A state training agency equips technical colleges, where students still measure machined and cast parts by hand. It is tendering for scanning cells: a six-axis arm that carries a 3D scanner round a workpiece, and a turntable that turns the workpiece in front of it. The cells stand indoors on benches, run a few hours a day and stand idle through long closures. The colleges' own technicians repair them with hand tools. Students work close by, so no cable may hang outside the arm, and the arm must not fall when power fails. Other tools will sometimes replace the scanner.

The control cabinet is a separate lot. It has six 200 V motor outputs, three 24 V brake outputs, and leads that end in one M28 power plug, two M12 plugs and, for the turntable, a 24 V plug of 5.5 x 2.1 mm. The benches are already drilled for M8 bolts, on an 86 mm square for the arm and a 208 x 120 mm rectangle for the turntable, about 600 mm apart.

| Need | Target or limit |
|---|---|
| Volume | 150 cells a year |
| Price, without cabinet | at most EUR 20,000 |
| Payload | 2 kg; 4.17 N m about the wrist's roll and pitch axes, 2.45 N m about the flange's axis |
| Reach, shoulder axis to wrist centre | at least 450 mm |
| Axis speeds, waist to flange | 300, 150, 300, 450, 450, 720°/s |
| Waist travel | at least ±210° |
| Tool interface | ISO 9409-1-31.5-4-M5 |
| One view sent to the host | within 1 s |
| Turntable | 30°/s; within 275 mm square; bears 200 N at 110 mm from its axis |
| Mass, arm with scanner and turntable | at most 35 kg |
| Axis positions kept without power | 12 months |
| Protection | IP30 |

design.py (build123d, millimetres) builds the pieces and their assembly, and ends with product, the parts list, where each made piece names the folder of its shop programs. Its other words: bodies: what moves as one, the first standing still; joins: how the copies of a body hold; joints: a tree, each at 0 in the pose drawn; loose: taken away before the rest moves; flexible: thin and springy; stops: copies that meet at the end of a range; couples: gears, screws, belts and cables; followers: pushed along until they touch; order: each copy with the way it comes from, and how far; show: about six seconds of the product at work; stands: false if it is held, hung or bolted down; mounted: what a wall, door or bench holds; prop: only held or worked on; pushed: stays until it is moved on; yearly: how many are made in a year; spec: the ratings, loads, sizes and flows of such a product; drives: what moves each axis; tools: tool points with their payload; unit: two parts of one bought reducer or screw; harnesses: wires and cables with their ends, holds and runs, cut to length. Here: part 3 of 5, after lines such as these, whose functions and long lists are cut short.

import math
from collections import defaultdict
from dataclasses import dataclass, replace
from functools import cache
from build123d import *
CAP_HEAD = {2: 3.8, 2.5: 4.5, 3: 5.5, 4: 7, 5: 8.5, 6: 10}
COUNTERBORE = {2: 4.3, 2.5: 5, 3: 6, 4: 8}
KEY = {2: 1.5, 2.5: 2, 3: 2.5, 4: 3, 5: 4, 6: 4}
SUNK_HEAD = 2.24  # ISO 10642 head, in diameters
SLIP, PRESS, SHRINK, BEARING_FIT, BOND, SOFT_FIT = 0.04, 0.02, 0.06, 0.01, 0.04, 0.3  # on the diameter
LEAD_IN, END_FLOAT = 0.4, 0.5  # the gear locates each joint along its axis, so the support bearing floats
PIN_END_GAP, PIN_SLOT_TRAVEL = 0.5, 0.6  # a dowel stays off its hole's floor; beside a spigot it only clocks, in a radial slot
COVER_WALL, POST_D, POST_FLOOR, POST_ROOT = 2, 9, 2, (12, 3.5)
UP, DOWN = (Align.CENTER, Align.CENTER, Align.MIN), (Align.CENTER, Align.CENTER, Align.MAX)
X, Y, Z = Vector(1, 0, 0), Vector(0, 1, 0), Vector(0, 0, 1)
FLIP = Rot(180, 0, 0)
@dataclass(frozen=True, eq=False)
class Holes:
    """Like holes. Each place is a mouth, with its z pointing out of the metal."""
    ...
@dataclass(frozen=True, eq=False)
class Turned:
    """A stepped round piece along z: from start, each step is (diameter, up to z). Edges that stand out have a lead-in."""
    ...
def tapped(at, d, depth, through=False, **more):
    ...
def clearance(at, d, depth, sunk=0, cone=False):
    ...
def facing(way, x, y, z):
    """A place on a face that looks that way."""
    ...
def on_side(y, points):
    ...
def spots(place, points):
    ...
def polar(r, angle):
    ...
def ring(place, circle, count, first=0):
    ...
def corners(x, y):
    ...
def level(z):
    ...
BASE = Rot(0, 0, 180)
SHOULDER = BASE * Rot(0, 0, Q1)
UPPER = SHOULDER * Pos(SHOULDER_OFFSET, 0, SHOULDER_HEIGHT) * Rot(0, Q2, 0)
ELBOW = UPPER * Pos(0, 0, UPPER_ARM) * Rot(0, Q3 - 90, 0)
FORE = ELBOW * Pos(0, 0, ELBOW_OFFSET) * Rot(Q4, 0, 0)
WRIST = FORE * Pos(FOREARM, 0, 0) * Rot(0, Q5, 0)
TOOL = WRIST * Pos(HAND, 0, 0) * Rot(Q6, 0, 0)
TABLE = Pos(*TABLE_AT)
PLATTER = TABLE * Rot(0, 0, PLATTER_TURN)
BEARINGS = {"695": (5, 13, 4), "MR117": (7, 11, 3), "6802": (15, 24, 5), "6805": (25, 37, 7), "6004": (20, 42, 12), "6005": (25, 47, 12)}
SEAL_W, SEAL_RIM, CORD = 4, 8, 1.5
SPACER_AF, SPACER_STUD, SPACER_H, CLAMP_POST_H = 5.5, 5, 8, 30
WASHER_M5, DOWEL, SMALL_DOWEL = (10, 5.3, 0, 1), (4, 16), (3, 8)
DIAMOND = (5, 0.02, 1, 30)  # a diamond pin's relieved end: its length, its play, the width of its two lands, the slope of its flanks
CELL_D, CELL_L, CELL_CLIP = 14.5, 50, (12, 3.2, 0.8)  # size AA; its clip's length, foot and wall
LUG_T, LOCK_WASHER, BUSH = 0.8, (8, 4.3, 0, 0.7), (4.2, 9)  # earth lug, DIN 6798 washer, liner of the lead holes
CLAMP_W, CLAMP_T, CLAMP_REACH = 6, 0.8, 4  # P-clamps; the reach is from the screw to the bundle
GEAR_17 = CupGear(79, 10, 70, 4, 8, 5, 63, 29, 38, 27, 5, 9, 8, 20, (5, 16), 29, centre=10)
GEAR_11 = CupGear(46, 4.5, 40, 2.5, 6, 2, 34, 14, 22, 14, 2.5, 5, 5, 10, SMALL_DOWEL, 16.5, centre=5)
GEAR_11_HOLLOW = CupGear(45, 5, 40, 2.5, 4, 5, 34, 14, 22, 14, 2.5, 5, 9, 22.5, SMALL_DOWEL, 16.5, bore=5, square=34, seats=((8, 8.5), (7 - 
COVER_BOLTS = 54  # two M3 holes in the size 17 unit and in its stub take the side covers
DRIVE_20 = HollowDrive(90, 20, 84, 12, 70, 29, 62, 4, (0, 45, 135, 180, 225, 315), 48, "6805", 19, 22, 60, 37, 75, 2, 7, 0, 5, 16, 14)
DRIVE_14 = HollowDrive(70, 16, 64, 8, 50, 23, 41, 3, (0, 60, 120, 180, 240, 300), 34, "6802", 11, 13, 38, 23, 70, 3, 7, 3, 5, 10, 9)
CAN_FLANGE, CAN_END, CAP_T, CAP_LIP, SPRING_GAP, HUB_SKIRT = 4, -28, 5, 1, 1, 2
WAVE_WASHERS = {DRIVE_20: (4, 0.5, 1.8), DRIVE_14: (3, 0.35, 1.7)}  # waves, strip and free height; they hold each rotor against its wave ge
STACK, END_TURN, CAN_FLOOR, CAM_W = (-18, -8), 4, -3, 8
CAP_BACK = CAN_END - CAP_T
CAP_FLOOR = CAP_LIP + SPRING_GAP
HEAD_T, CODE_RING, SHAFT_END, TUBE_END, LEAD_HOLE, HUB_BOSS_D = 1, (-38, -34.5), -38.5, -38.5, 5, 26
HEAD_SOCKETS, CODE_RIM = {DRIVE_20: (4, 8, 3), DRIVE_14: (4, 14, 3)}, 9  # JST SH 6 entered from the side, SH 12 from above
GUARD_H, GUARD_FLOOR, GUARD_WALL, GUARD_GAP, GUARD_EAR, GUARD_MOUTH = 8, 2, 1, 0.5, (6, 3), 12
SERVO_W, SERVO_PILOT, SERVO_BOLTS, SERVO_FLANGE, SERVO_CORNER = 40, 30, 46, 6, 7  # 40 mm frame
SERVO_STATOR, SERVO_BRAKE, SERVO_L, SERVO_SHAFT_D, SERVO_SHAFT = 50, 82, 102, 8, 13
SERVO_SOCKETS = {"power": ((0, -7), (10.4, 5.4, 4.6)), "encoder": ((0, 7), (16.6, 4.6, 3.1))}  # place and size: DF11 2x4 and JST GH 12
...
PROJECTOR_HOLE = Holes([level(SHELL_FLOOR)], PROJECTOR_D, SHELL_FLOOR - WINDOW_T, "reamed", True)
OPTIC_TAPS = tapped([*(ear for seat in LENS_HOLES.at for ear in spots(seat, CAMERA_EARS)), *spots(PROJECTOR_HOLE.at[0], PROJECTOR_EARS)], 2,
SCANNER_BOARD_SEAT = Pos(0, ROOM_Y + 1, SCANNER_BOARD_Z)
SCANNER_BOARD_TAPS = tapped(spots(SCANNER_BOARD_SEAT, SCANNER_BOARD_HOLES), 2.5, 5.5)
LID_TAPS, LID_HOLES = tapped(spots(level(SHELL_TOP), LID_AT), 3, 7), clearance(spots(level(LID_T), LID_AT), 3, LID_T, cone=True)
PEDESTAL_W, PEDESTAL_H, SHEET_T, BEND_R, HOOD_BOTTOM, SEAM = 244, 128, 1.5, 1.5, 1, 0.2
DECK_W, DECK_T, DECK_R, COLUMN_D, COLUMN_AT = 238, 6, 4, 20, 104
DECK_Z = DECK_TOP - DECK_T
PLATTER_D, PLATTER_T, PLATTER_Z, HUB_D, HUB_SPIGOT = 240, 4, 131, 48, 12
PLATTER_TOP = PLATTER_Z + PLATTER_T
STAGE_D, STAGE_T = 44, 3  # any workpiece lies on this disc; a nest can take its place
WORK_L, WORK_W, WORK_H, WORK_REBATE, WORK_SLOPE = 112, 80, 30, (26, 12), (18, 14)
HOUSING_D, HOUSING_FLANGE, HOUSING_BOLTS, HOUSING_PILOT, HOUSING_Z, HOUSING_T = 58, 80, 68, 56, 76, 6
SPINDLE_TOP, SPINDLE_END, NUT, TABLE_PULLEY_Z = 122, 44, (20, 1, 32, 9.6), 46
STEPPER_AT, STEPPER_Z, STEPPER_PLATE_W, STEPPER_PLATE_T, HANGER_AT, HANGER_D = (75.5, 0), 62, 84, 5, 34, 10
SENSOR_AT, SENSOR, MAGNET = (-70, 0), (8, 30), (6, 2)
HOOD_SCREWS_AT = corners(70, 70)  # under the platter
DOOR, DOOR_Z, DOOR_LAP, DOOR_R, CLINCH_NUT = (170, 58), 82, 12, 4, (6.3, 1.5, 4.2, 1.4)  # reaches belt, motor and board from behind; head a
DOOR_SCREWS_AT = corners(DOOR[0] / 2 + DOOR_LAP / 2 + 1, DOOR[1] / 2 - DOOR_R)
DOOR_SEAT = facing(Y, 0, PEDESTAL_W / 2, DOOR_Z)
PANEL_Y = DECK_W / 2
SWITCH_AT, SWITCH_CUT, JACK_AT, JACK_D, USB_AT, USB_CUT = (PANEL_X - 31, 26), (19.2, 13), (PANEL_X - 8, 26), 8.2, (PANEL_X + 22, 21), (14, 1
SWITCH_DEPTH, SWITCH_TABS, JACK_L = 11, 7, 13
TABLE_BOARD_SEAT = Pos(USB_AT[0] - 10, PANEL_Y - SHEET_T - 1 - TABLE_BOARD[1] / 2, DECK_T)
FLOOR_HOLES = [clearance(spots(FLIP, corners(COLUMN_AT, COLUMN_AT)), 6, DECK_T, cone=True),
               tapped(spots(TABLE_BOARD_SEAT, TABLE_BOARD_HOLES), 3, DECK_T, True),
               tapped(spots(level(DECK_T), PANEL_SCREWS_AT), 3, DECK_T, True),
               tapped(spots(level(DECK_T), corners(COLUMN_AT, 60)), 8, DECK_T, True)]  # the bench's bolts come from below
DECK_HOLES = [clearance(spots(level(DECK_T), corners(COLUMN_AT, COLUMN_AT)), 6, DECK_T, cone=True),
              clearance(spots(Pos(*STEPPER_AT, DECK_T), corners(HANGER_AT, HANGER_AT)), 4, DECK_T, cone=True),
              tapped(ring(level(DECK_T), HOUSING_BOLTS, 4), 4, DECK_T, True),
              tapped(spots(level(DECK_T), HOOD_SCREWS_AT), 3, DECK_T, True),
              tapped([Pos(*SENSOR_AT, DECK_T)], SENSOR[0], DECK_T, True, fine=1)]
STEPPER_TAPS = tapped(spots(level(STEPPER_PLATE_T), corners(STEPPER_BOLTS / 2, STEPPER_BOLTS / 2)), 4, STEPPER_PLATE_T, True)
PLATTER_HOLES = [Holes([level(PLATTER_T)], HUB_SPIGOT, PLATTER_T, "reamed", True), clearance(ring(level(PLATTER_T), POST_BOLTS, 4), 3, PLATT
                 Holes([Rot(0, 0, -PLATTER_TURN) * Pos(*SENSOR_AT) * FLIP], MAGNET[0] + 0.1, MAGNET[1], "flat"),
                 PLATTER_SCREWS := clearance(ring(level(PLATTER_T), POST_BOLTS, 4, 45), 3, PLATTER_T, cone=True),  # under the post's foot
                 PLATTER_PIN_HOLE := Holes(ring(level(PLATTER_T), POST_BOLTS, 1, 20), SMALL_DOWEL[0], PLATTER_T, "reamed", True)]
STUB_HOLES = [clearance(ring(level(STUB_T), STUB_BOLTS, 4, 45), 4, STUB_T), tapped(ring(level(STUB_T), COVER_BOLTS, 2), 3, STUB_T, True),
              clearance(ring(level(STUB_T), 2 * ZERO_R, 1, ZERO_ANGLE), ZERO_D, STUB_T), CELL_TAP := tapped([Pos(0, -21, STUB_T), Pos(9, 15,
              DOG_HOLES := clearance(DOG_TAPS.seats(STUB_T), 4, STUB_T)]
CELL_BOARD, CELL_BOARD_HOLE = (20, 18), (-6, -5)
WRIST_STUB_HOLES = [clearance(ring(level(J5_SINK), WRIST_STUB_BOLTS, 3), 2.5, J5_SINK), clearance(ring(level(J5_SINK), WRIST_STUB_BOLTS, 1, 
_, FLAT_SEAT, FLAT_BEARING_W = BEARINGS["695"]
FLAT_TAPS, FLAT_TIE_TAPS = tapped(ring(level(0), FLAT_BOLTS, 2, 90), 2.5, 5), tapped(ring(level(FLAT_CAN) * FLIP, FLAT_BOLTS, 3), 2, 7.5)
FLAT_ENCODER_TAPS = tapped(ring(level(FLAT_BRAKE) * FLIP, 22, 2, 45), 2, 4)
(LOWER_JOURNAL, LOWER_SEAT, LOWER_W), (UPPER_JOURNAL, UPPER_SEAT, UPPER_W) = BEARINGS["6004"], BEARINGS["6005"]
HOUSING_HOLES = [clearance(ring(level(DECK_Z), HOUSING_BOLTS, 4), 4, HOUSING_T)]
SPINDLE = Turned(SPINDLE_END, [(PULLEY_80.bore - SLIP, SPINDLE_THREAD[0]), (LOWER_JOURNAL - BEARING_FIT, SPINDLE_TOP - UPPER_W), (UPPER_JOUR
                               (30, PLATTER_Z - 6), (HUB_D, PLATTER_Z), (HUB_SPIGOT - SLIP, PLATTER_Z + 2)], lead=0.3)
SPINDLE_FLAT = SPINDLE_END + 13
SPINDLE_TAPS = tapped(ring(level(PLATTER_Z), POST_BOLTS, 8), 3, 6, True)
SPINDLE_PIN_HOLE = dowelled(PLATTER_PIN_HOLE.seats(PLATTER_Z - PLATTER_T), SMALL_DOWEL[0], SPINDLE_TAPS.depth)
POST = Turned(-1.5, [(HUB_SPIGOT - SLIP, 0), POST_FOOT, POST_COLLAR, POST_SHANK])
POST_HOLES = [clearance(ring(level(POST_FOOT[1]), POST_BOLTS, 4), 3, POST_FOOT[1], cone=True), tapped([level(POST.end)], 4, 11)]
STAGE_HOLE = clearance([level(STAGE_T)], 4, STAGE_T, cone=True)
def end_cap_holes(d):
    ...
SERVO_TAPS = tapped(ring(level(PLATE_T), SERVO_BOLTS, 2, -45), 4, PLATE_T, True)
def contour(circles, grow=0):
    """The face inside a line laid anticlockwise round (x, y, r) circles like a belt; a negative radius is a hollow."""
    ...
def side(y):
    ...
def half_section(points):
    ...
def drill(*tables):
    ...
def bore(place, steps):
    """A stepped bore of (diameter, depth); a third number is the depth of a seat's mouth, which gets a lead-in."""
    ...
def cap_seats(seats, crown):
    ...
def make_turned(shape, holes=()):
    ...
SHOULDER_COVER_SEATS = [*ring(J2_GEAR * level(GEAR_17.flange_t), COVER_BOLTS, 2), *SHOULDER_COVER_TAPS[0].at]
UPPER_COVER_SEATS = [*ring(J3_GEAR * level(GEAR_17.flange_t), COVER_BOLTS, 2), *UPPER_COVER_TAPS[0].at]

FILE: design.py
def make_spindle():
    with BuildPart() as spindle:
        revolve(half_section(SPINDLE.section()), Axis.Z)
        with Locations((PULLEY_80.bore / 2 - SHAFT_FLAT, 0, SPINDLE_FLAT)):
            Box(5, PULLEY_80.bore, SPINDLE_FLAT - SPINDLE_END, align=(Align.MIN, Align.CENTER, Align.MAX), mode=Mode.SUBTRACT)
        drill(SPINDLE_TAPS, SPINDLE_PIN_HOLE)
    return spindle.part


def make_platter():
    with BuildPart() as platter:
        Cylinder(PLATTER_D / 2, PLATTER_T, align=UP)
        chamfer(platter.edges().filter_by(GeomType.CIRCLE), LEAD_IN)
        drill(*PLATTER_HOLES)
    return platter.part


def make_post():
    return make_turned(POST, POST_HOLES)


def make_stage():
    with BuildPart() as stage:
        Cylinder(STAGE_D / 2, STAGE_T, align=UP)
        drill(STAGE_HOLE)
    return stage.part


def make_workpiece():
    with BuildPart() as work:
        with BuildSketch(Plane.XZ):
            Polygon((-WORK_L / 2, 0), (WORK_L / 2, 0), (WORK_L / 2, WORK_H - WORK_SLOPE[1]), (WORK_L / 2 - WORK_SLOPE[0], WORK_H), (-WORK_L / 2, WORK_H), align=None)
        extrude(amount=WORK_W / 2, both=True)
        with Locations((0, WORK_W / 2, WORK_H)):
            Box(WORK_L, *WORK_REBATE, align=(Align.CENTER, Align.MAX, Align.MAX), mode=Mode.SUBTRACT)
    return work.part


# ================================================================ bought pieces
RUN_GAP, FLEX_WALL, GROOVE_DEPTH = 0.05, 0.5, 1.2


def make_ring(outer, inner, z0, z1):
    with BuildPart() as piece:
        with BuildSketch(Plane.XY.offset(z0)):
            Circle(outer / 2)
            if inner:
                Circle(inner / 2, mode=Mode.SUBTRACT)
        extrude(amount=z1 - z0)
    return piece.part


def hexagon(across_flats, z):
    return level(z) * Face(Wire.make_polygon([polar(across_flats / math.sqrt(3), 60 * k) for k in range(6)]))


def make_screw(d, length, head="cap"):
    """ISO 4762 cap, ISO 7380 button, ISO 10642 countersunk or ISO 4026 set screw."""
    r, tip = d / 2, 0.12 * d
    top = {"cap": [(r, 0), (CAP_HEAD.get(d, 0) / 2, 0), (CAP_HEAD.get(d, 0) / 2, d)],
           "button": [(r, 0), (0.95 * d, 0), (0.95 * d, 0.1 * d), (0.75 * d, 0.38 * d), (0.42 * d, 0.55 * d)],
           "sunk": [(r, r - SUNK_HEAD * r), (SUNK_HEAD * r, 0)], "set": [(r, 0)]}[head]
    with BuildPart() as screw:
        revolve(half_section([(0, -length), (r - tip, -length), (r, tip - length), *top, (0, top[-1][1])]), Axis.Z)
        extrude(hexagon({"cap": KEY[d], "set": r}.get(head, 0.63 * d), top[-1][1]), 0.45 * d, dir=-Z, mode=Mode.SUBTRACT)
    return screw.part


def make_nut(d, across_flats, height):
    with BuildPart() as nut:
        extrude(hexagon(across_flats, 0), height, dir=Z)
        Cylinder(d / 2, height, align=UP, mode=Mode.SUBTRACT)
    return nut.part


def make_clinch_nut():
    head, height, hole, shank = CLINCH_NUT
    return make_turned(Turned(-shank, [(hole + PRESS, 0), (head, height)], [(3, height)], 0.1))


def make_spacer(height):
    with BuildPart() as spacer:
        extrude(hexagon(SPACER_AF, 0), height, dir=Z)
        Cylinder(1.5, SPACER_STUD, align=DOWN)
        bore(level(height), [(3, SPACER_STUD)])
    return spacer.part


def clamp_eye(d):
    return CLAMP_REACH + d / 2, 0, CLAMP_T + d / 2


def make_cable_clamp(d):
    x, _, z = clamp_eye(d)
    with BuildPart() as clamp:
        with BuildSketch(Plane.XZ):
            with Locations((x, 0)):
                Rectangle(x + CLAMP_W / 2, 2 * CLAMP_T, align=(Align.MAX, Align.MIN))
            with Locations((x, z + 0.01)):
                Circle(z)
                Circle(d / 2, mode=Mode.SUBTRACT)
        extrude(amount=CLAMP_W / 2, both=True)
        drill(clearance([level(2 * CLAMP_T)], 3, 2 * CLAMP_T))
    return clamp.part


def make_dowel(d, length):
    return make_turned(Turned(0, [(d, length)]))


def make_diamond_pin(d, length):
    """Its lower end bears on two lands, along x only."""
    relieved, play, land, slope = DIAMOND
    with BuildPart() as pin:
        add(make_dowel(d, length))
        add(make_ring(2 * d, d - play, 0, relieved), mode=Mode.SUBTRACT)
        with BuildSketch():
            Circle(d)
            flank = math.tan(math.radians(slope))
            waist = land / 2 + flank * math.sqrt(d ** 2 - land ** 2) / 2
            Polygon((waist / flank, 0), (0, waist), (-waist / flank, 0), (0, -waist), align=None, mode=Mode.SUBTRACT)
        extrude(amount=relieved, mode=Mode.SUBTRACT)
    return pin.part


def make_pull_dowel(length):
    return make_turned(Turned(-length, [(LIMIT_PIN_D + BEARING_FIT, 0)]), [tapped([level(0)], 4, 6)])


def make_cell():
    with BuildPart() as cell:
        with Locations(level(CELL_CLIP[1] + CELL_D / 2)):
            Cylinder(CELL_D / 2, CELL_L, rotation=(0, 90, 0))
        fillet(cell.edges().filter_by(GeomType.CIRCLE), 1)
    return cell.part


def make_cell_clip():
    """Its trough keeps the cell off the stub's screw heads."""
    length, foot, wall = CELL_CLIP
    with BuildPart() as clip:
        for reach, half_angle in ((length, 115), (CELL_L, 50)):
            with BuildSketch(Plane.YZ):
                with Locations((0, foot + CELL_D / 2)):
                    Circle(CELL_D / 2 + wall)
                    Polygon((0, 0), *(polar(2 * CELL_D, k * half_angle - 90) for k in (-1, 0, 1)), align=None, mode=Mode.INTERSECT)
            extrude(amount=reach / 2, both=True)
        Box(length, 10, 2 * foot, align=UP)
        with Locations(level(foot + CELL_D / 2)):
            Cylinder(CELL_D / 2, CELL_L, rotation=(0, 90, 0), mode=Mode.SUBTRACT)
        drill(clearance([level(foot)], 3, foot, cone=True))
    return clip.part


def make_inner_ring(size):
    # The balls, which also hold the two rings together along the axis, are left out
    d, outer, width = BEARINGS[size]
    return make_turned(Turned(0, [(d + 0.32 * (outer - d), width)], [(d, width)], 0.3))


def make_outer_ring(size):
    d, outer, width = BEARINGS[size]
    return make_turned(Turned(0, [(outer, width)], [(d + 0.32 * (outer - d) + 2 * RUN_GAP, width)], 0.3))


def make_lip_seal(d):
    r, rim = d / 2, (d + SEAL_RIM + SOFT_FIT) / 2
    with BuildPart() as seal:
        revolve(half_section([(r + 0.8, 0), (rim, 0), (rim, SEAL_W), (rim - 1.2, SEAL_W), (rim - 1.2, 1.2), (r + 1.5, 1.2), (r + 1.5, 3.4), (r, 3.4), (r, 2.4)]), Axis.Z)
    return seal.part


def make_o_ring(d):
    with BuildPart() as seal:
        Torus((d + CORD) / 2, CORD / 2)
    return seal.part


def raceway(r, z, size):
    """The vee in which crossed rollers run."""
    return [(r, z - size), (r + size, z), (r, z + size)]


def make_hat_flexspline(d):
    cup, race = d.hat_d / 2, d.out_d / 2 + RUN_GAP
    with BuildPart() as part:
        revolve(half_section([(cup, 0), (d.race_d / 2, 0), (d.race_d / 2, d.race_h), (race, d.race_h), *raceway(race, d.race_h / 2 + 1, 3)[::-1], (race, 2),
                              (cup + FLEX_WALL, 2), (cup + FLEX_WALL, d.height - 1), (cup, d.height - 1)]), Axis.Z)
        add(make_ring(d.hat_d + 10, d.hat_d + 5.8, 0, GROOVE_DEPTH), mode=Mode.SUBTRACT)
        drill(clearance(d.bolt_ring(level(d.race_h)), 3, d.race_h))
    return part.part


def hat_taps(d):
    return tapped(d.out_ring(level(d.height)), d.out_bolt, 8, True)


def make_hat_spline(d):
    teeth, out = d.hat_d / 2 + FLEX_WALL + RUN_GAP, d.out_d / 2
    with BuildPart() as part:
        revolve(half_section([(teeth + 1, 3), (out, 3), *raceway(out, d.race_h / 2 + 1, 3), (out, d.height), (teeth, d.height), (teeth, d.height - CAM_W - 1), (teeth + 1, d.height - CAM_W - 1)]), Axis.Z)
        drill(hat_taps(d))
        if d is DRIVE_20:
            drill(Holes(spots(level(d.height), J1_PIN_AT), DOWEL[0], 6))
    return part.part


def make_hat_cam(d):
    return make_turned(Turned(d.height - 1 - CAM_W, [(d.hat_d - 2 * RUN_GAP, d.height - 1)], [(d.shaft_d - 1, d.height - 1)]))


def make_stator(outer, inner, stack, end_turn):
    with BuildPart() as stator:
        add(make_ring(outer + SHRINK, inner, *stack))
        add(make_ring(outer - 3, inner + 2, stack[0] - end_turn, stack[1] + end_turn))
    return stator.part


def make_magnet_ring(d):
    return make_turned(Turned(STACK[0] - 1, [(d.stator_bore - 1, STACK[1] + 1)], [(d.shaft_d + 2, STACK[1] + 1)]))


def make_code_ring(d):
    return make_ring(d.shaft_d + CODE_RIM, d.shaft_d + BEARING_FIT + BOND, *CODE_RING)


def make_read_head(d):
    """Lies on the end cap's back, with its sensor under the code ring."""
    with BuildPart() as head:
        with BuildSketch():
            Circle(d.head_r + 3.5)
            Circle(d.shaft_d / 2 + 1.5, mode=Mode.SUBTRACT)
            with Locations((4, 0)):
                Rectangle(d.can_d, d.can_d, align=(Align.MIN, Align.CENTER), mode=Mode.SUBTRACT)
        extrude(amount=HEAD_T)
        with Locations((-d.head_r, 0)):
            Box(*HEAD_SOCKETS[d], align=UP)
        drill(clearance(ring(level(HEAD_T), 2 * d.head_r, 2, 90), 2, HEAD_T))
    return head.part

def make_j6_head():
    """Lies on the back of the J6 motor housing; the motor's leads pass beside it."""
    with BuildPart() as head:
        add(make_ring(*J6_HEAD, J6_BACK - HEAD_T, J6_BACK))
        split(bisect_by=side(J6_HEAD_CUT), keep=Keep.BOTTOM)
        drill(clearance(J6_HEAD_TAPS.seats(HEAD_T), 2, HEAD_T))
    return head.part


def tool_plug(gap=0):
    """Its flat keys it, and turns the slip ring's rotor. The contacts are left out"""
    d, length = TOOL_PLUG
    with BuildPart() as plug:
        add(make_ring(d + gap, 0, -SLIP_RING_SPIGOT - length, -SLIP_RING_SPIGOT))
        shaft_flat(d + gap, -SLIP_RING_SPIGOT - length, -SLIP_RING_SPIGOT)
    return plug.part


def make_tool_socket():
    with BuildPart() as socket:
        add(make_ring(J6_TUBE[1] - BOND, 0, -SLIP_RING_SPIGOT - TOOL_SOCKET_L, -SLIP_RING_SPIGOT))
        add(tool_plug(SLIP), mode=Mode.SUBTRACT)
    return socket.part


def make_slip_ring_rotor():
    with BuildPart() as rotor:
        add([make_ring(J6_TUBE[1] - 0.2, 0, -SLIP_RING_SPIGOT, 0), tool_plug()])
        revolve(slip_ring_drum(), Axis.Z)
    return rotor.part


def slip_ring_drum(gap=0):
    r, top = J6_TUBE[0] / 2 + gap, SLIP_RING_L - 1 + gap
    return half_section([(0, 0), (r, 0), *raceway(r, SLIP_RING_NECK + 2, 1), (r, top), (0, top)])


def make_slip_ring_housing():
    with BuildPart() as housing:
        add(make_ring(SLIP_RING_D, 0, SLIP_RING_NECK, SLIP_RING_NECK + SLIP_RING_L))
        revolve(slip_ring_drum(RUN_GAP), Axis.Z, mode=Mode.SUBTRACT)
    return housing.part


def cup_sizes(g):
    """Radius of the teeth, the top of the output hub, and the rim of the cup."""
    return 0.42 * g.body_d, g.out_thread + 1 - g.length, 0.6 * g.flange_t


def gear_cover_taps(g):
    return tapped(ring(level(g.flange_t), COVER_BOLTS, 2), 3, 5.5, True)


def make_cup_housing(g):
    teeth, hub, rim = cup_sizes(g)
    teeth, race, body, shaft = min(teeth, 23) + RUN_GAP, g.out_d / 2 + RUN_GAP, (g.body_d - SLIP) / 2, g.shaft_d / 2 + RUN_GAP / 2
    with BuildPart() as part:
        revolve(half_section([(race, 2 - g.length), (body - 1, 2 - g.length), (body, 3 - g.length), (body, 0), (g.flange_d / 2, 0), (g.flange_d / 2, g.flange_t), (shaft, g.flange_t),
                              (shaft, rim + 0.3), (teeth, rim + 0.3), (teeth, hub - 0.3), (race, hub - 0.3), *raceway(race, (hub + 2 - g.length) / 2, g.out_bolt / 2)[::-1]]), Axis.Z)
        if g.square:
            with BuildSketch():
                RectangleRounded(g.square + 0.2, g.square + 0.2, WRIST_EDGE)
            extrude(amount=g.length, both=True, mode=Mode.INTERSECT)
            add(make_ring(J6_PILOT - SLIP, SMALL_STATOR_D, g.flange_t, g.flange_t + J6_PILOT_H))
        drill(clearance(g.bolt_ring(level(g.flange_t)), g.bolt, g.flange_t, g.flange_t - g.grip))
        if g is GEAR_17:
            drill(gear_cover_taps(g))
    return part.part


def cup_taps(g):
    return tapped(g.out_ring(level(0)), g.out_bolt, g.out_thread, True)


def make_cup_flexspline(g):
    teeth, hub, rim = cup_sizes(g)
    teeth, out, inner = min(teeth, 23), (g.out_d - SLIP) / 2, g.bore / 2
    with BuildPart() as part:
        revolve(half_section([(inner, -g.length), (out, -g.length), *raceway(out, (hub + 2 - g.length) / 2, g.out_bolt / 2), (out, hub), (teeth, hub), (teeth, rim),
                              (teeth - FLEX_WALL, rim), (teeth - FLEX_WALL, hub + 1), (inner, hub + 1)]), Axis.Z)
        drill(cup_taps(g))
        drill(*(Holes(h.at, round(h.d), g.dowel[1] / 2 + PIN_END_GAP) for h in g.out_dowels(level(0), 0)))
    return part.part


def shaft_flat(d, z0, z1):
    with Locations((d / 2 - SHAFT_FLAT, 0, z0)):
        Box(d, d, z1 - z0, align=(Align.MIN, Align.CENTER, Align.MIN), mode=Mode.SUBTRACT)


def make_cup_cam(g):
    teeth, hub, rim = cup_sizes(g)
    with BuildPart() as part:
        add(make_ring(2 * (min(teeth, 23) - FLEX_WALL - RUN_GAP), g.bore, (hub + 2 * rim) / 3, rim))
        add(make_ring(g.shaft_d, g.bore, rim, g.shaft_end))
        for d, z in g.seats:
            add(make_ring(g.shaft_d + 1, d, z, g.shaft_end), mode=Mode.SUBTRACT)
        if not g.bore:
            shaft_flat(g.shaft_d, g.flange_t + 0.5, g.shaft_end)
    return part.part


def servo_body():
    half, cut = SERVO_W / 2, SERVO_W / 2 - SERVO_CORNER
    return Face(Wire.make_polygon([(half, cut), (cut, half), (-cut, half), (-half, cut), (-half, -cut), (-cut, -half), (cut, -half), (half, -cut)]))


def rotor_section(shaft_d, magnet_d, stator, back, tip, gap=0):
    shaft, magnet = shaft_d / 2 + gap / 10, magnet_d / 2 + gap
    return half_section([(0, -back), (shaft, -back), (shaft, 4 - stator - gap), (magnet, 4 - stator - gap), (magnet, gap - 6), (shaft, gap - 6), (shaft, tip), (0, tip)])


def make_servo_stator():
    with BuildPart() as frame:
        with BuildSketch():
            Rectangle(SERVO_W, SERVO_W)
            Rectangle(SERVO_BOLTS + 7, SERVO_BOLTS, rotation=-45, mode=Mode.INTERSECT)
        extrude(amount=-SERVO_FLANGE)
        extrude(level(-SERVO_FLANGE) * servo_body(), SERVO_STATOR - SERVO_FLANGE, dir=-Z)
        Cylinder(SERVO_PILOT / 2, 2, align=UP)
        revolve(rotor_section(SERVO_SHAFT_D, 18, SERVO_STATOR, SERVO_STATOR, 2, 0.3), Axis.Z, mode=Mode.SUBTRACT)
        servo_flutes(-SERVO_FLANGE)
        drill(clearance(SERVO_TAPS.seats(-PLATE_T), 4, SERVO_FLANGE))
    return frame.part


def servo_flutes(z):
    """Room for the screw heads and their driver, along two corners of the motor."""
    with Locations(*SERVO_TAPS.seats(z - PLATE_T)):
        Cylinder(COUNTERBORE[4] / 2, SERVO_L, align=DOWN, mode=Mode.SUBTRACT)


def motor_sockets(back):
    for at, size in SERVO_SOCKETS.values():
        with Locations((*at, -back)):
            Box(*size, align=UP, mode=Mode.SUBTRACT)


def make_servo_back(front, back, shaft_depth):
    """The brake, or the encoder behind it."""
    with BuildPart() as part:
        extrude(level(-front) * servo_body(), back - front, dir=-Z)
        bore(level(-front), [(SERVO_SHAFT_D + 0.2, shaft_depth)])
        servo_flutes(-front)
        if back == SERVO_L:
            motor_sockets(back)
    return part.part


def make_motor_rotor(shaft_d, magnet_d, stator, back, tip):
    with BuildPart() as rotor:
        revolve(rotor_section(shaft_d, magnet_d, stator, back, tip), Axis.Z)
        shaft_flat(shaft_d, 3, tip)
    return rotor.part


def make_small_rotor(stack, bore_d, over=1):
    return make_ring(SMALL_STATOR_BORE - 1, bore_d, stack[0] - over, stack[1] + over)


def make_j5_brake():
    d, z0, z1 = FLAT_DISC
    with BuildPart() as brake:
        add(make_ring(FLAT_D, 8, FLAT_BRAKE, FLAT_CAP))
        add(make_ring(d + 1, 0, z0 - RUN_GAP, z1 + RUN_GAP), mode=Mode.SUBTRACT)
        drill(clearance(FLAT_TIE_TAPS.seats(FLAT_CAN - FLAT_BRAKE), 2, FLAT_CAP - FLAT_BRAKE), FLAT_ENCODER_TAPS)
    return brake.part


def make_j5_brake_disc():
    d, z0, z1 = FLAT_DISC
    with BuildPart() as hole:
        add(make_ring(FLAT_SHAFT_D + SLIP, 0, z0, z1))
        shaft_flat(FLAT_SHAFT_D + SLIP, z0, z1)
    with BuildPart() as disc:
        add(make_ring(d, 0, z0, z1))
        add(hole.part, mode=Mode.SUBTRACT)
    return disc.part


def flat_socket(name):
    """The middle of a socket's foot on the J5 encoder, with its mouth toward x."""
    at, angle = FLAT_SOCKETS[name]
    return Pos(*at, FLAT_BACK) * Rot(0, 0, angle)


def make_j5_encoder():
    with BuildPart() as encoder:
        add(make_ring(28, 0, FLAT_BACK, FLAT_BRAKE))
        bore(level(FLAT_BRAKE), [(FLAT_CODE[0] + 1, FLAT_BRAKE - FLAT_CODE[2] + 0.5)])
        with Locations(*map(flat_socket, FLAT_SOCKETS)):
            Box(*FLAT_SOCKET, align=DOWN)
        drill(clearance(FLAT_ENCODER_TAPS.seats(FLAT_BRAKE - FLAT_BACK), 2, FLAT_BRAKE - FLAT_BACK, 3))
    return encoder.part


def make_stepper_stator():
    with BuildPart() as frame:
        with BuildSketch():
            RectangleRounded(STEPPER_W, STEPPER_W, 4)
        extrude(amount=-STEPPER_L)
        with Locations(*spots(level(-STEPPER_FLANGE), corners(STEPPER_BOLTS / 2 + 2, STEPPER_BOLTS / 2 + 2))):
            Cylinder(7.5, STEPPER_L, align=DOWN, mode=Mode.SUBTRACT)
        Cylinder(STEPPER_PILOT / 2, 1.6, align=UP)
        revolve(rotor_section(STEPPER_SHAFT_D, 32, STEPPER_L, STEPPER_L, 1.6, 0.3), Axis.Z, mode=Mode.SUBTRACT)
        drill(clearance(STEPPER_TAPS.seats(-STEPPER_PLATE_T), 4, STEPPER_FLANGE))
    return frame.part


def pulley_tap(p):
    return tapped([facing(X, p.d / 2, 0, p.width / 2)], SET_SCREW[0], p.d / 2 - p.bore / 2 + 1, True)


def make_pulley(p):
    with BuildPart() as pulley:
        with BuildSketch():
            Circle(p.d / 2)
            with PolarLocations(p.d / 2 - p.pitch / 10, p.teeth):
                Circle(0.28 * p.pitch, mode=Mode.SUBTRACT)
        extrude(amount=p.width)
        if p.rim:
            with Locations(level(0), level(p.width - p.rim)):
                Cylinder(p.d / 2 + 1.5 * p.belt_t, p.rim, align=UP)
        Cylinder(p.bore / 2 + 0.01, p.width, align=UP, mode=Mode.SUBTRACT)
        drill(pulley_tap(p))
    return pulley.part


def make_belt(first, second, distance):
    wheels = [(0, 0, first.d / 2), (distance, 0, second.d / 2)]
    with BuildPart() as belt:
        with BuildSketch(Plane.XY.offset(first.width / 2)):
            add(contour(wheels, first.belt_t))
            add(contour(wheels, 0.02), mode=Mode.SUBTRACT)
        extrude(amount=first.belt_w / 2, both=True)
    return belt.part


def socket_pins(place, d):
    return [*ring(place, d - 7, 4), place] if d < 20 else [*ring(place, d - 7, 16), *ring(place, d - 15, 9), place]


def make_panel_socket(d):
    with BuildPart() as socket:
        revolve(half_section(Turned(-SOCKET_IN, [(d, 0), (d + 5, 2), (d, SOCKET_OUT)]).section()), Axis.Z)
        bore(level(SOCKET_OUT), [(d - 3, SOCKET_OUT + 2)])
        with Locations(*socket_pins(level(-2), d)):
            Cylinder(0.5, SOCKET_OUT, align=UP)
    return socket.part


def make_bumper():
    with BuildPart() as bumper:
        Cylinder(STOP_D / 2, STOP_H, align=UP)
        fillet(bumper.edges().group_by(Axis.Z)[-1], 4)
        Cylinder(2, STOP_STUD + 1, align=DOWN)
    return bumper.part


def make_barbed(hole, length, bore_d=0, head=0):
    """A plastic plug or bush; two barbs hold it in its hole."""
    r, barb = hole / 2 - 0.05, (hole + SOFT_FIT) / 2
    barbs = [p for z in (0.2 - length, -1.4) for p in ((r, z), (barb, z + 1), (r, z + 1))]
    top = [(head / 2, 0), (head / 2, 0.8), (0, 0.8)] if head else [(bore_d / 2, 0)]
    with BuildPart() as plug:
        revolve(half_section([(bore_d / 2, -length), (r, -length), *barbs, (r, 0), *top]), Axis.Z)
    return plug.part


def make_preload_spring(d):
    """Stands 0.2 into the rear bearing's outer ring."""
    inner, outer, high, strip = d.bearing_d / 2 - 2.5, d.bearing_d / 2 - 0.2, SPRING_GAP + 0.2, WAVE_WASHERS[d][1]
    with BuildPart() as spring:
        revolve(half_section([(inner, 0), (outer, high - strip), (outer, high), (inner, strip)]), Axis.Z)
    return spring.part


def make_spindle_nut():
    d, _, outer, height = NUT
    with BuildPart() as nut:
        add(make_ring(outer, d, 0, height))
        with PolarLocations(outer / 2, 4):
            Box(4, 4, height, align=UP, mode=Mode.SUBTRACT)
    return nut.part


def make_optic(size, barrel_d, ears):
    """A camera or the projector, on the metal foot that it is screwed down by."""
    with BuildPart() as module:
        add(make_turned(Turned(WINDOW_T + 0.5 - SHELL_FLOOR, [(barrel_d - SLIP, 1)])))
        Box(*size, OPTIC_H, align=UP)
        Box(size[0] + 2 * OPTIC_EAR[0], size[1], OPTIC_EAR[1], align=UP)
        drill(clearance(spots(level(OPTIC_EAR[1]), ears), 2, OPTIC_EAR[1]))
    return module.part


def make_rocker():
    with BuildPart() as switch:
        Box(21, 15, 2, align=UP)
        with BuildSketch(Plane.XZ):
            Polygon((-8.3, 2), (8.3, 2), (8.3, 3.1), (-8.3, 5.1), align=None)
        extrude(amount=5, both=True)
        Box(19, 12.7, SWITCH_DEPTH, align=DOWN)
        with GridLocations(SWITCH_TABS, 0, 2, 1):
            Box(0.8, 4.8, 17.1, align=DOWN)
    return switch.part


def make_jack():
    with BuildPart() as jack:
        revolve(half_section(Turned(-JACK_L, [(6.5, -8), (8, 0), (10, 2)], lead=0.2).section()), Axis.Z)
        add(make_ring(5.6, 2, -7, 2), mode=Mode.SUBTRACT)
    return jack.part


# ================================================================ where each copy goes, in the order of assembly
places, bodies, joins, order = defaultdict(list), defaultdict(list, base=[]), [], []
benches = [order]


def point(place, *at):
    return [round(v, 3) for v in (place * Pos(*at) if at else place).position]


def direction(place, way=Z):
    return [round(v, 6) for v in (place * Pos(way)).position - place.position]


def copy_of(piece, body, place):
    places[piece].append(place)
    bodies[body].append(f"{piece}-{len(places[piece])}")
    return bodies[body][-1]


def fit(piece, body, place, way=Z, travel=60, **held):
    """Puts one copy, from that way in its own frame; held names its joins, such as press=copy."""
    return fit_unit([(piece, body)], place, way, travel, **held)[0]


def fit_unit(parts, place, way=Z, travel=60, **held):
    copies = [copy_of(piece, body, place) for piece, body in parts]
    benches[-1].append({"put": copies, "from": direction(place, way), "travel": travel})
    joins.extend([copies[0], other, how] for how, other in held.items())
    return copies


def screws(size, body, frame, seats, kind="Screw", travel=70):
    # Screws in gears, hubs, motors and pulleys are set with thread locker, which has no join here
    copies = [copy_of(f"{kind} {size}", body, frame * seat) for seat in seats]
    benches[-1].append({"put": copies, "from": direction(frame * seats[0]), "travel": travel})
    return copies


def by_way_of(frame, *moves):
    """What was put last leaves its place by these moves."""
    benches[-1][-1] = {"put": benches[-1][-1]["put"], "path": [direction(frame, move) for move in moves]}


def aside():
    benches.append([])


def bring(name, place, way=Z, travel=120):
    steps = benches.pop()
    benches[-1] += [{"group": name, "steps": steps}, {"put": ["@" + name], "from": direction(place, way), "travel": travel}]


def bearing(size, inner_body, outer_body, place, way=Z):
    return fit_unit([(f"Bearing {size} inner ring", inner_body), (f"Bearing {size} outer ring", outer_body)], place, way)


def hollow_drive(joint, d, place, output, fixed, moving, pin, pin_seat):
    """Motor and gear go together on the bench, and into the link as one cartridge."""
    rotor, back = f"{joint} rotor", place * level(CAP_BACK) * FLIP
    aside()
    can = fit(f"{joint} motor can", fixed, place)
    front = bearing(d.bearing, rotor, fixed, place, -Z)
    fit(f"{joint} stator liner", fixed, place * level(STACK[1]), -Z)
    fit(f"{joint} stator", fixed, place, -Z, press=can)
    aside()
    shaft = fit(f"{joint} rotor shaft", rotor, place)
    fit(f"{joint} rotor", rotor, place, -Z, glue=shaft)
    rear = bearing(d.bearing, rotor, fixed, place * level(CAP_BACK + CAP_FLOOR), -Z)
    bring(f"{joint} rotor set", place, -Z)
    fit(f"Lip seal {d.shaft_d}", fixed, place * level(d.bearing_w + 1), press=can)
    fit(f"{joint} preload spring", fixed, place * level(CAP_BACK + CAP_LIP), -Z)
    cap = fit(f"{joint} end cap", fixed, place, -Z)
    screws("M2.5x10", fixed, place, end_cap_holes(d)[0].at)
    # The wave generator is pressed on while the shaft's bare rear end stands on the anvil.
    fit(f"O-ring {d.hat_d + 6}", fixed, place * level(GROOVE_DEPTH / 2))
    fit_unit([(f"{joint} wave generator", rotor), (f"{joint} flexspline", fixed), (f"{joint} circular spline", moving)], place, press=shaft)
    fit("Cable bush", fixed, back * Pos(d.lead_r, 0), press=cap)
    fit(f"{joint} encoder head", fixed, back)
    fit(f"{joint} code ring", rotor, place, -Z, glue=shaft)
    fit(f"{joint} cable guard", fixed, back)
    screws("M2x8", fixed, place, end_cap_holes(d)[1].seats(GUARD_EAR[1]))
    turn_to(f"{joint} circular spline-1", output)
    joins.extend([[front[0], shaft, "press"], [rear[0], shaft, "press"], [front[1], can, "press"]])
    bring(f"{joint} drive", place)
    screws(f"M3x{d.race_h + 10 if d is DRIVE_20 else 25}", fixed, place, d.bolt_ring(level(d.race_h)))
    aside()
    hub = fit(f"{joint} output hub", moving, output)
    fit(pin, moving, pin_seat, press=hub)
    fit(f"Lip seal {d.track_d}", moving, place * level(d.height + SEAL_W + 1) * FLIP, press=hub)
    fit(f"{joint} cable tube", moving, place, -Z, glue=hub)
    bring(f"{joint} hub set", place)  # on liquid gasket, which is not drawn


def turn_to(copy, place):
    """Turns the moving part of a unit to where its holes or its flat must be."""
    piece, _, number = copy.rpartition("-")
    was = places[piece][int(number) - 1]
    places[piece][int(number) - 1] = Plane(was.position, x_dir=direction(place, X), z_dir=Plane(was).z_dir).location


def cup_gear(size, joint, place, output, fixed, moving):
    parts = fit_unit([(f"Gear {size} circular spline", fixed), (f"Gear {size} flexspline", moving), (f"Gear {size} wave generator", f"{joint} input")], place)
    turn_to(parts[1], output)
    return parts


def pulley(name, p, body, place, way=Z):
    if body != "platter":
        turn_to(bodies[body][0], place)
    copy = fit(name, body, place, way, 30)
    screws("M3x4", body, place, [facing(X, p.bore / 2 - SHAFT_FLAT + SET_SCREW[1], 0, p.width / 2)], "Set screw")
    return copy


def belt(name, body, first, second):
    place = Plane(first.position, x_dir=second.position - first.position, z_dir=direction(first)).location
    # An endless belt goes on together with its flanged pulleys, and the motor is then slid to tension it
    benches[-1].append({"put": [copy_of(name, body, place)], "in_place": "threaded"})


def gear_dowels(g, tables, body, frame, link):
    """Pressed into the bare link, with its web on the anvil; the gear slides onto them, so no force goes through its bearing."""
    for holes in tables:
        for seat in holes.seats(-holes.depth - g.dowel[1] / 2):
            fit(f"Dowel {round(holes.d)}x{g.dowel[1]}", body, frame * seat, -Z, press=link)


def buffered_link(piece, body, frame, hub, groove, buffers, dowels):
    aside()
    link = fit(piece, body, frame)
    gear_dowels(GEAR_17, dowels, body, frame, link)
    for name, angle, lie, way in zip(buffers, groove, (level(-GROOVE_H), FLIP), (Z, -Z)):
        fit(name, body, frame * hub * Rot(0, 0, angle) * lie, way, glue=link)
    bring(f"{body} with buffers", frame)


def fork_joint(joint, frame, gear, stub, fixed, moving, hub_frame, web_holes):
    """The gear goes in through one cheek; its output screws, the stop dog and the support bearing through the other."""
    cup_gear(17, joint, frame * gear, hub_frame, fixed, moving)
    screws("M4x10", fixed, frame * gear, GEAR_17.bolt_ring(level(GEAR_17.grip)))
    screws("M5", moving, hub_frame, web_holes.at, "Washer")
    screws("M5x16", moving, hub_frame, web_holes.seats(WASHER_M5[-1]))
    aside()
    copy = fit("Stub", fixed, frame * stub)
    fit("Stop dog", fixed, frame * stub, -Z)
    screws("M4x12", fixed, frame * stub, DOG_HOLES.at, "Button screw")
    inner, _ = bearing("6005", fixed, moving, frame * stub * level(STUB_BEARING), -Z)
    joins.append([inner, copy, "press"])
    bring(f"{joint} support", frame * stub, Z, 50)
    screws("M4x12", fixed, frame * stub, STUB_HOLES[0].at, "Button screw")


def belted_servo(joint, frame, motor, gear, taps, body, driven, out=0, turn=Rot()):
    at = frame * motor
    aside()
    fit(f"{joint} motor plate", body, at)
    fit_unit([("Servo stator", body), ("Servo rotor", f"{joint} rotor"), ("Servo brake", body), ("Servo encoder", body)], at * turn, -Z)
    screws("M4x10", body, at * turn, [seat * FLIP for seat in SERVO_TAPS.seats(-PLATE_T - SERVO_FLANGE)], "Button screw")
    bring(f"{joint} motor", at, Z, 130)
    screws("M4x10", body, frame, taps.seats(PLATE_T), "Button screw")
    wheels = at * level(SERVO_SHAFT + out - PULLEY_24.width), frame * gear * level(GEAR_17.shaft_end + out - PULLEY_24.width)
    pulley("Pulley 24", PULLEY_24, f"{joint} rotor", wheels[0])
    pulley(f"Pulley {driven.teeth}", driven, f"{joint} input", wheels[1])
    belt(f"{joint} belt", body, *wheels)


def cover(piece, body, frame, way, seats, crown, unhook=None):
    fit(piece, body, frame, way)
    if unhook:
        by_way_of(frame, 1.5 * NOSE_HOOK * unhook, 60 * way)
    screws("M3x6", body, frame, [seat * level(POST_FLOOR) for seat in seats])
    caps = screws("6", body, frame, cap_seats(seats, crown), "Hole cap", 20)
    joins.extend([cap, f"{piece}-1", "press"] for cap in caps)


def clamps(body, frame, taps, *sizes):
    for seat, d in zip(taps.at, sizes):
        fit(f"Cable clamp {d}", body, frame * seat, Z, 20)
    screws("M3x6", body, frame, taps.seats(2 * CLAMP_T))


def earth_point(body, frame, tap):
    for seat in tap.at:
        fit("Earth lock washer", body, frame * seat)
    screws("M4x6", body, frame, tap.seats(LOCK_WASHER[-1] + LUG_T), "Earth screw")


def far_side(seats):
    return [facing(-Y, seat.position.X, -seat.position.Y, seat.position.Z) for seat in seats]


# base and J1
fit("Base", "base", BASE)
earth_point("base", BASE, BASE_EARTH)
screws("M3x6", "base", BASE, ROOF_TAP.at, "Button screw")
J1_PLACE, J4_PLACE = BASE * J1_DRIVE * Rot(0, 0, 90), ELBOW * J4_DRIVE
# The hub's skirt centres it on the gear; the pin only clocks it, with its lands along the bolt circle.
hollow_drive("J1", DRIVE_20, J1_PLACE, SHOULDER * J1_DRIVE, "base", "shoulder", "Diamond pin 4x16", SHOULDER * Pos(*J1_PIN_AT[0], SHOULDER_SEAT + DOWEL[0] - DOWEL[1]))
fit("J1 stop pin", "base", BASE * facing(-X, -DRAG_BLOCK_R - J1_LIMIT_PIN, 0, J1_LIMIT_Z), press="Base-1")
aside()
fit("J1 stop ring", "J1 stop ring", SHOULDER)
for way, lie in ((1, level(DRAG_BLOCK_Z[0])), (-1, level(DRAG_BLOCK_Z[1]) * FLIP)):
    buffer = fit("J1 buffer", "J1 stop ring", SHOULDER * lie, Z, 30, glue="J1 stop ring-1")
    shoe = Rot(0, 0, way * DRAG_SHOE_AT) * Plane((DRAG_BLOCK_R + SHOE_T * (way > 0), 0, J1_LIMIT_Z), x_dir=-way * Y, z_dir=-way * X).location
    fit("J1 stop shoe", "J1 stop ring", SHOULDER * shoe, Y, 30, glue=buffer)
bring("J1 stop", SHOULDER)
screws("M3x30", "base", BASE, J1_POST_TAP.at, "Spacer")
clamps("base", BASE * level(-CLAMP_POST_H), J1_POST_TAP, 7)
screws("3", "base", BASE, BATTERY_TAPS.at, "Nylon spacer")
fit("Battery board", "base", BASE * BATTERY_SEAT * level(3))
screws("M3x10", "base", BASE, BATTERY_TAPS.seats(3 + BOARD_T))

# shoulder and J2
fit("Shoulder", "shoulder", SHOULDER)
screws("M4x18", "shoulder", SHOULDER, DRIVE_20.out_ring(level(SCREW_FLOOR)))
for seat in J1_OUT_REAR.at:
    fit("Hole plug", "shoulder", SHOULDER * seat, press="Shoulder-1")
buffered_link("Upper arm", "upper arm", UPPER, J2_HUB, J2_GROOVE, J2_BUFFERS, J2_DOWELS)
fork_joint("J2", SHOULDER, J2_GEAR, J2_STUB, "shoulder", "upper arm", UPPER, J2_OUT_HOLES)
belted_servo("J2", SHOULDER, J2_MOTOR, J2_GEAR, J2_PLATE_TAPS, "shoulder", PULLEY_38, J2_BELT_OUT)
clamps("shoulder", SHOULDER, SHOULDER_CLAMP, 7)
earth_point("shoulder", SHOULDER, SHOULDER_EARTH)
CELL = SHOULDER * J2_STUB * CELL_TAP.at[0]
fit("Cell clip", "shoulder", CELL)
screws("M3x8", "shoulder", CELL, [level(CELL_CLIP[1])], "Nylon screw")
fit("Back-up cell", "shoulder", CELL, snap="Cell clip-1")
fit("Nylon spacer 3", "shoulder", SHOULDER * J2_STUB * CELL_TAP.at[1])
fit("Cell board", "shoulder", SHOULDER * J2_STUB * CELL_TAP.at[1] * Pos(-CELL_BOARD_HOLE[0], -CELL_BOARD_HOLE[1], 3))
screws("M3x10", "shoulder", SHOULDER * J2_STUB, CELL_TAP.seats(3 + BOARD_T)[1:])

# upper arm and J3
screws("M4", "upper arm", UPPER, STOP_TAPS.seats(-STOP_TAPS.counterbore[1]), "Bumper")
buffered_link("Elbow", "elbow", ELBOW, J3_HUB, J3_GROOVE, J3_BUFFERS, J3_DOWELS)
fork_joint("J3", UPPER, J3_GEAR, J3_STUB, "upper arm", "elbow", ELBOW, J3_OUT_HOLES)
belted_servo("J3", UPPER, J3_MOTOR, J3_GEAR, J3_PLATE_TAPS, "upper arm", PULLEY_24, turn=J3_MOTOR_TURN)
clamps("upper arm", UPPER, UPPER_CLAMPS, 6, 5, 5)
earth_point("upper arm", UPPER, UPPER_EARTH)

# elbow and J4
earth_point("elbow", ELBOW, ELBOW_EARTH)
screws("M3x5", "elbow", ELBOW, BARREL_TAPS.at, "Button screw", 30)  # they end short of the buffer's groove
hollow_drive("J4", DRIVE_14, J4_PLACE, FORE * J4_OUT, "elbow", "forearm", "Dowel 3x8", FORE * FORE_PIN_HOLE.seats(-FORE_FLANGE - SMALL_DOWEL[1] / 2)[0])
screws("M3x10", "forearm", FORE * J4_OUT, DRIVE_14.out_ring(level(DRIVE_14.top - DRIVE_14.hub_sunk)))

# forearm and J5
fit("Forearm", "forearm", FORE, X)
for seats, way in ((FORE_BOLTS.at[:3], Z), (FORE_BOLTS.at[3:], -Z)):
    screws("M3x10", "forearm", FORE, seats)
    by_way_of(FORE, 11 * X, 30 * way)
cover("Right nose cover", "elbow", ELBOW, -Y, NOSE_TAPS.at[:1], NOSE_CAPS, X)
cover("Left nose cover", "elbow", ELBOW, Y, NOSE_TAPS.at[1:], NOSE_CAPS, X)
aside()
fit("Wrist", "wrist", WRIST)
gear_dowels(GEAR_11, J5_DOWELS, "wrist", WRIST, "Wrist-1")
bring("wrist with dowels", WRIST, X, 60)

cup_gear(11, "J5", FORE * J5_GEAR, WRIST, "forearm", "wrist")
screws("M2.5x6", "forearm", FORE, J5_GEAR_TAPS.seats(GEAR_11.grip))
screws("M2.5x8", "wrist", WRIST, J5_OUT_HOLES.at)
aside()
fit("Wrist stub", "forearm", FORE * J5_STUB)
j5_rings = bearing("6802", "forearm", "wrist", FORE * J5_STUB * level(WRIST_STUB_BEARING), -Z)
joins.append([j5_rings[0], "Wrist stub-1", "press"])
bring("J5 support", FORE * J5_STUB, Z, 30)
screws("M2.5x6", "forearm", FORE * J5_STUB, WRIST_STUB_HOLES[0].at)
aside()
J5_PLACE, J5_TURNED = FORE * J5_MOTOR, FORE * J5_MOTOR * Rot(0, 0, -45)
j5_can = fit("J5 motor can", "forearm", J5_PLACE)
j5_front = bearing("695", "J5 rotor", "forearm", J5_PLACE * level(FLAT_FRONT), -Z)
fit("Wrist stator liner", "forearm", J5_PLACE * level(FLAT_STACK[1]), -Z)
fit("J5 stator", "forearm", J5_PLACE, -Z, press=j5_can)
aside()
j5_shaft = fit("J5 rotor shaft", "J5 rotor", J5_TURNED)
fit("J5 rotor", "J5 rotor", J5_PLACE, -Z, glue=j5_shaft)
j5_rear = bearing("695", "J5 rotor", "forearm", J5_PLACE * level(FLAT_SPIGOT - FLAT_BEARING_W), -Z)
bring("J5 rotor set", J5_PLACE, -Z)
fit("J5 end cap", "forearm", J5_PLACE, -Z, glue=j5_rear[1])  # the outer ring is bonded under its preload
joins.extend([[j5_front[0], j5_shaft, "glue"], [j5_rear[0], j5_shaft, "glue"], [j5_front[1], j5_can, "press"]])  # a press on the shaft would take up the play of such small bearings
fit_unit([("J5 brake", "forearm"), ("J5 brake disc", "J5 rotor")], J5_PLACE, -Z)
turn_to("J5 brake disc-1", J5_TURNED)
screws("M2x25", "forearm", J5_PLACE, FLAT_TIE_TAPS.seats(FLAT_CAN - FLAT_BRAKE))
fit("J5 code ring", "J5 rotor", J5_PLACE, -Z, glue=j5_shaft)
fit("J5 encoder", "forearm", J5_PLACE, -Z)
screws("M2x5", "forearm", J5_PLACE, FLAT_ENCODER_TAPS.seats(2))
fit("J5 motor plate", "forearm", J5_PLACE)
screws("M2.5x6", "forearm", J5_PLACE, FLAT_TAPS.seats(J5_PLATE_T))
bring("J5 motor", J5_PLACE, Z, 60)
screws("M3x6", "forearm", FORE, J5_PLATE_TAPS.seats(J5_PLATE_T))
j5_wheels = J5_TURNED * level(FLAT_SHAFT - PULLEY_WRIST.width), FORE * J5_GEAR * level(GEAR_11.shaft_end - PULLEY_WRIST.width)
pulley("Wrist pulley", PULLEY_WRIST, "J5 rotor", j5_wheels[0])
pulley("Plain wrist pulley", PULLEY_PLAIN, "J5 input", j5_wheels[1] * level(PULLEY_WRIST.width - PULLEY_PLAIN.width))
belt("J5 belt", "forearm", *j5_wheels)
clamps("forearm", FORE, FORE_CLAMPS, 5, 3, 3)
earth_point("forearm", FORE, FORE_EARTH)

# wrist and J6: the drive is built and tried on the bench, and its leads are threaded as it goes on
J6_PLACE, SLIP_RING = WRIST * J6_FACE, WRIST * facing(X, J6_TUBE_X[1], 0, 0)
GROMMETS = [WRIST * seat for seat in J6_WAYS.seats(GROMMET_X + J6_DEPTH - WRIST_NOSE)]
for seat in GROMMETS:
    fit("Grommet", "wrist", seat, press="Wrist-1")
fit("Cable sleeve", "wrist", WRIST * FLANGE * level(GROMMET_X), press="Wrist-1")
aside()
fit("Wrist tube", "wrist", WRIST * FLANGE, press="Wrist-1")
fit("Tool socket", "wrist", SLIP_RING, glue="Wrist tube-1")
bring("tube with socket", WRIST, X, 60)
aside()
j6_housing = fit("J6 motor housing", "wrist", J6_PLACE)
fit("Cable sleeve", "wrist", J6_PLACE * J6_LEAD_HOLE.seats(-GROMMET_W)[0], press=j6_housing)
fit("Wrist stator liner", "wrist", J6_PLACE * level(J6_STACK[0]) * FLIP, -Z)
fit("J6 stator", "wrist", J6_PLACE, press=j6_housing)
aside()
j6_gear = cup_gear("11 hollow", "J6", WRIST * J6_GEAR, TOOL * FLANGE, "wrist", "tool")
fit("J6 rotor", "J6 input", J6_PLACE, -Z, glue=j6_gear[2])
j6_rings = bearing("MR117", "J6 input", "wrist", J6_PLACE * level(J6_BOSS - J6_BEARING_W), -Z)
bring("J6 gear set", J6_PLACE, Z, 60)
joins.extend([[j6_rings[0], j6_gear[2], "glue"], [j6_rings[1], j6_housing, "glue"]])  # the bond sets where the shaft puts the bearing
fit("J6 code ring", "J6 input", J6_PLACE, -Z, glue=j6_gear[2])
fit("J6 encoder head", "wrist", J6_PLACE, -Z)
screws("M2x4", "wrist", J6_PLACE, J6_HEAD_TAPS.seats(HEAD_T))
bring("J6 drive", WRIST, X, 60)
screws("M2.5x25", "wrist", J6_PLACE, J6_HOUSING_HOLES.seats(GEAR_11_HOLLOW.flange_t))
aside()
fit("Tool flange", "tool", TOOL * FLANGE)
fit("Tube bush", "tool", TOOL * FLANGE * level(1 - FLANGE_T), press="Tool flange-1")
gear_dowels(GEAR_11_HOLLOW, FLANGE_DOWELS, "tool", TOOL * FLANGE, "Tool flange-1")
fit("Dowel 5x10", "tool", TOOL * FLANGE * FLANGE_PIN_HOLE.seats(-6)[0], press="Tool flange-1")
bring("flange with bush", TOOL, X, 60)
screws("M2.5x6", "tool", TOOL * FLANGE, FLANGE_SCREWS.at)

# scanner
aside()
fit("Scanner bracket", "tool", TOOL * FLANGE)
fit_unit([("Slip ring rotor", "wrist"), ("Slip ring housing", "tool")], SLIP_RING, -Z)
screws("M3x4", "tool", TOOL * FLANGE, BRACKET_SET.seats(SLIP_RING_D / 2 + SET_SCREW[1] - BRACKET_SET.at[0].position.Y), "Set screw")
bring("bracket with slip ring", TOOL, X, 60)
screws("M5x20", "tool", TOOL * FLANGE, BRACKET_SCREWS.at, "Countersunk screw")
aside()
fit("Scanner shell", "tool", SCANNER)
fit("Short cable bush", "tool", SCANNER * SHELL_WAY.at[0], press="Scanner shell-1")
for seat in LENS_HOLES.at:
    fit("Camera", "tool", SCANNER * seat)
fit("Projector", "tool", SCANNER * PROJECTOR_HOLE.at[0])
screws("M2x5", "tool", SCANNER, OPTIC_TAPS.seats(OPTIC_EAR[1]))
bring("scanner body", SCANNER, -Y, 60)
screws("M4x18", "tool", SCANNER, SHELL_TAPS.seats(BRACKET_T))
fit("Scanner board", "tool", SCANNER * SCANNER_BOARD_SEAT)
screws("M2.5x6", "tool", SCANNER, SCANNER_BOARD_TAPS.seats(BOARD_T))
fit("Scanner window", "tool", SCANNER, -Z, 20, glue="Scanner shell-1")

# the harness goes in here; then the covers close over it
aside()
fit("Socket cover", "base", BASE)
SOCKET_SEATS = {name: BASE * facing(-X, BOX_BACK - BACK_COVER_T, y, z) for name, (_, y, z) in SOCKETS.items()}
for name, seat in SOCKET_SEATS.items():
    fit(name, "base", seat)
    fit("Power socket nut" if name == "Power socket" else "Signal socket nut", "base", seat * level(-COVER_WALL) * FLIP)
earth_point("base", BASE, COVER_EARTH)
bring("sockets", BASE, -X, 50)
screws("M3x12", "base", BASE, BACK_HOLES.seats(-BACK_HOLES.counterbore[1]))
fit("Bottom cover", "base", BASE * BOTTOM_SEAT)
screws("M3x6", "base", BASE * BOTTOM_SEAT, BOTTOM_HOLES.at, "Countersunk screw")
fit("Scanner lid", "tool", SCANNER * level(SHELL_TOP))
screws("M3x8", "tool", SCANNER * level(SHELL_TOP), LID_HOLES.at, "Countersunk screw")
cover("Shoulder belt cover", "shoulder", SHOULDER, Y, SHOULDER_COVER_SEATS, SHOULDER_HALF)
cover("Shoulder cable cover", "shoulder", SHOULDER, -Y, far_side(SHOULDER_COVER_SEATS), SHOULDER_HALF)
cover("Arm belt cover", "upper arm", UPPER, Y, UPPER_COVER_SEATS, UPPER_HALF)
cover("Arm cable cover", "upper arm", UPPER, -Y, far_side(UPPER_COVER_SEATS), UPPER_HALF)
cover("Elbow cover", "elbow", ELBOW, -X, REAR_TAPS.at, REAR_CAPS)
cover("Wrist belt cover", "forearm", FORE, Y, FORE_COVER_TAPS[0].at, FORE_HALF)
cover("Wrist cable cover", "forearm", FORE, -Y, FORE_COVER_TAPS[1].at, FORE_HALF)

# turntable
aside()
fit("Floor plate", "base", TABLE)
for seat in spots(TABLE, corners(COLUMN_AT, COLUMN_AT)):
    fit("Column", "base", seat)
screws("M6x16", "base", TABLE, FLOOR_HOLES[0].at, "Countersunk screw")
screws("M3x8", "base", TABLE, FLOOR_HOLES[1].at, "Spacer")
fit("Table board", "base", TABLE * TABLE_BOARD_SEAT * level(SPACER_H))
screws("M3x6", "base", TABLE, FLOOR_HOLES[1].seats(SPACER_H + BOARD_T))
fit("Panel", "base", TABLE, Y)
screws("M3x6", "base", TABLE, FLOOR_HOLES[2].seats(SHEET_T))
SWITCH, JACK = (TABLE * seat for seat in on_side(PANEL_Y, [SWITCH_AT, JACK_AT]))
fit("Switch", "base", SWITCH, snap="Panel-1")
fit("Jack", "base", JACK)
fit("Nut M8x1", "base", JACK * level(-SHEET_T) * FLIP, Z, 20)
aside()
DECK, STEPPER = TABLE * level(DECK_Z), TABLE * Pos(*STEPPER_AT, STEPPER_Z) * FLIP
fit("Deck plate", "base", DECK)
fit("Spindle housing", "base", TABLE, -Z)
screws("M4x10", "base", TABLE, [seat * FLIP for seat in HOUSING_HOLES[0].seats(-HOUSING_T)])
upper_rings = bearing("6005", "platter", "base", TABLE * level(SPINDLE_TOP - UPPER_W))
aside()
fit("Spindle", "platter", PLATTER, press=upper_rings[0])  # a sleeve backs the inner ring through the open housing
fit("Dowel 3x8", "platter", PLATTER * SPINDLE_PIN_HOLE.seats(-4.5)[0], press="Spindle-1")
bring("spindle with dowel", PLATTER, Z, 100)
lower_rings = bearing("6004", "platter", "base", TABLE * level(HOUSING_Z), -Z)  # its inner ring slides, and the nut takes out the play
joins.extend([rings[1], "Spindle housing-1", "press"] for rings in (lower_rings, upper_rings))
fit("Spindle nut", "platter", PLATTER * level(HOUSING_Z) * FLIP)
for seat in spots(TABLE * Pos(*STEPPER_AT), corners(HANGER_AT, HANGER_AT)):
    fit("Hanger", "base", seat, -Z)
screws("M4x12", "base", DECK, DECK_HOLES[1].at, "Countersunk screw")
aside()
fit("Stepper plate", "base", STEPPER)
fit_unit([("Stepper stator", "base"), ("Stepper rotor", "table rotor")], STEPPER, -Z)
screws("M4x10", "base", STEPPER, [seat * FLIP for seat in STEPPER_TAPS.seats(-STEPPER_PLATE_T - STEPPER_FLANGE)])
bring("table motor", STEPPER, Z, 80)
screws("M4x12", "base", STEPPER, spots(level(STEPPER_PLATE_T), corners(HANGER_AT, HANGER_AT)))
table_wheels = TABLE * Pos(*STEPPER_AT, TABLE_PULLEY_Z), PLATTER * level(TABLE_PULLEY_Z)
pulley("Pulley 20", PULLEY_20, "table rotor", table_wheels[0], -Z)
pulley("Pulley 80", PULLEY_80, "platter", table_wheels[1], -Z)
belt("Table belt", "base", *table_wheels)
HOME = TABLE * Pos(*SENSOR_AT, PEDESTAL_H)
fit("Home sensor", "base", HOME, -Z)
fit("Nut M8x1", "base", DECK * Pos(*SENSOR_AT) * FLIP, Z, 30)
bring("deck", TABLE, Z, 100)
screws("M6x16", "base", DECK, DECK_HOLES[0].at, "Countersunk screw")
bring("table frame", TABLE, -X, 100)
aside()
fit("Hood", "base", TABLE)
for seat in spots(DOOR_SEAT * level(-SHEET_T), DOOR_SCREWS_AT):
    fit("Clinch nut M3", "base", TABLE * seat * FLIP, Z, 20, press="Hood-1")
bring("hood with nuts", TABLE, Z, 135)
fit("Door", "base", TABLE * DOOR_SEAT)
screws("M3x6", "base", TABLE, spots(DOOR_SEAT * level(SHEET_T), DOOR_SCREWS_AT), "Button screw")
screws("M3x6", "base", TABLE, spots(level(PEDESTAL_H), HOOD_SCREWS_AT), "Button screw")
aside()
fit("Platter", "platter", PLATTER * level(PLATTER_Z))
fit("Magnet", "platter", TABLE * Pos(*SENSOR_AT, PLATTER_Z), -Z, glue="Platter-1")
bring("platter set", TABLE, Z, 30)
screws("M3x8", "platter", PLATTER * level(PLATTER_Z), PLATTER_SCREWS.at, "Countersunk screw")
fit("Post", "platter", PLATTER * level(PLATTER_TOP))
screws("M3x12", "platter", PLATTER * level(PLATTER_TOP), POST_HOLES[0].at, "Countersunk screw")
STAGE = PLATTER * level(PLATTER_TOP + POST.end)
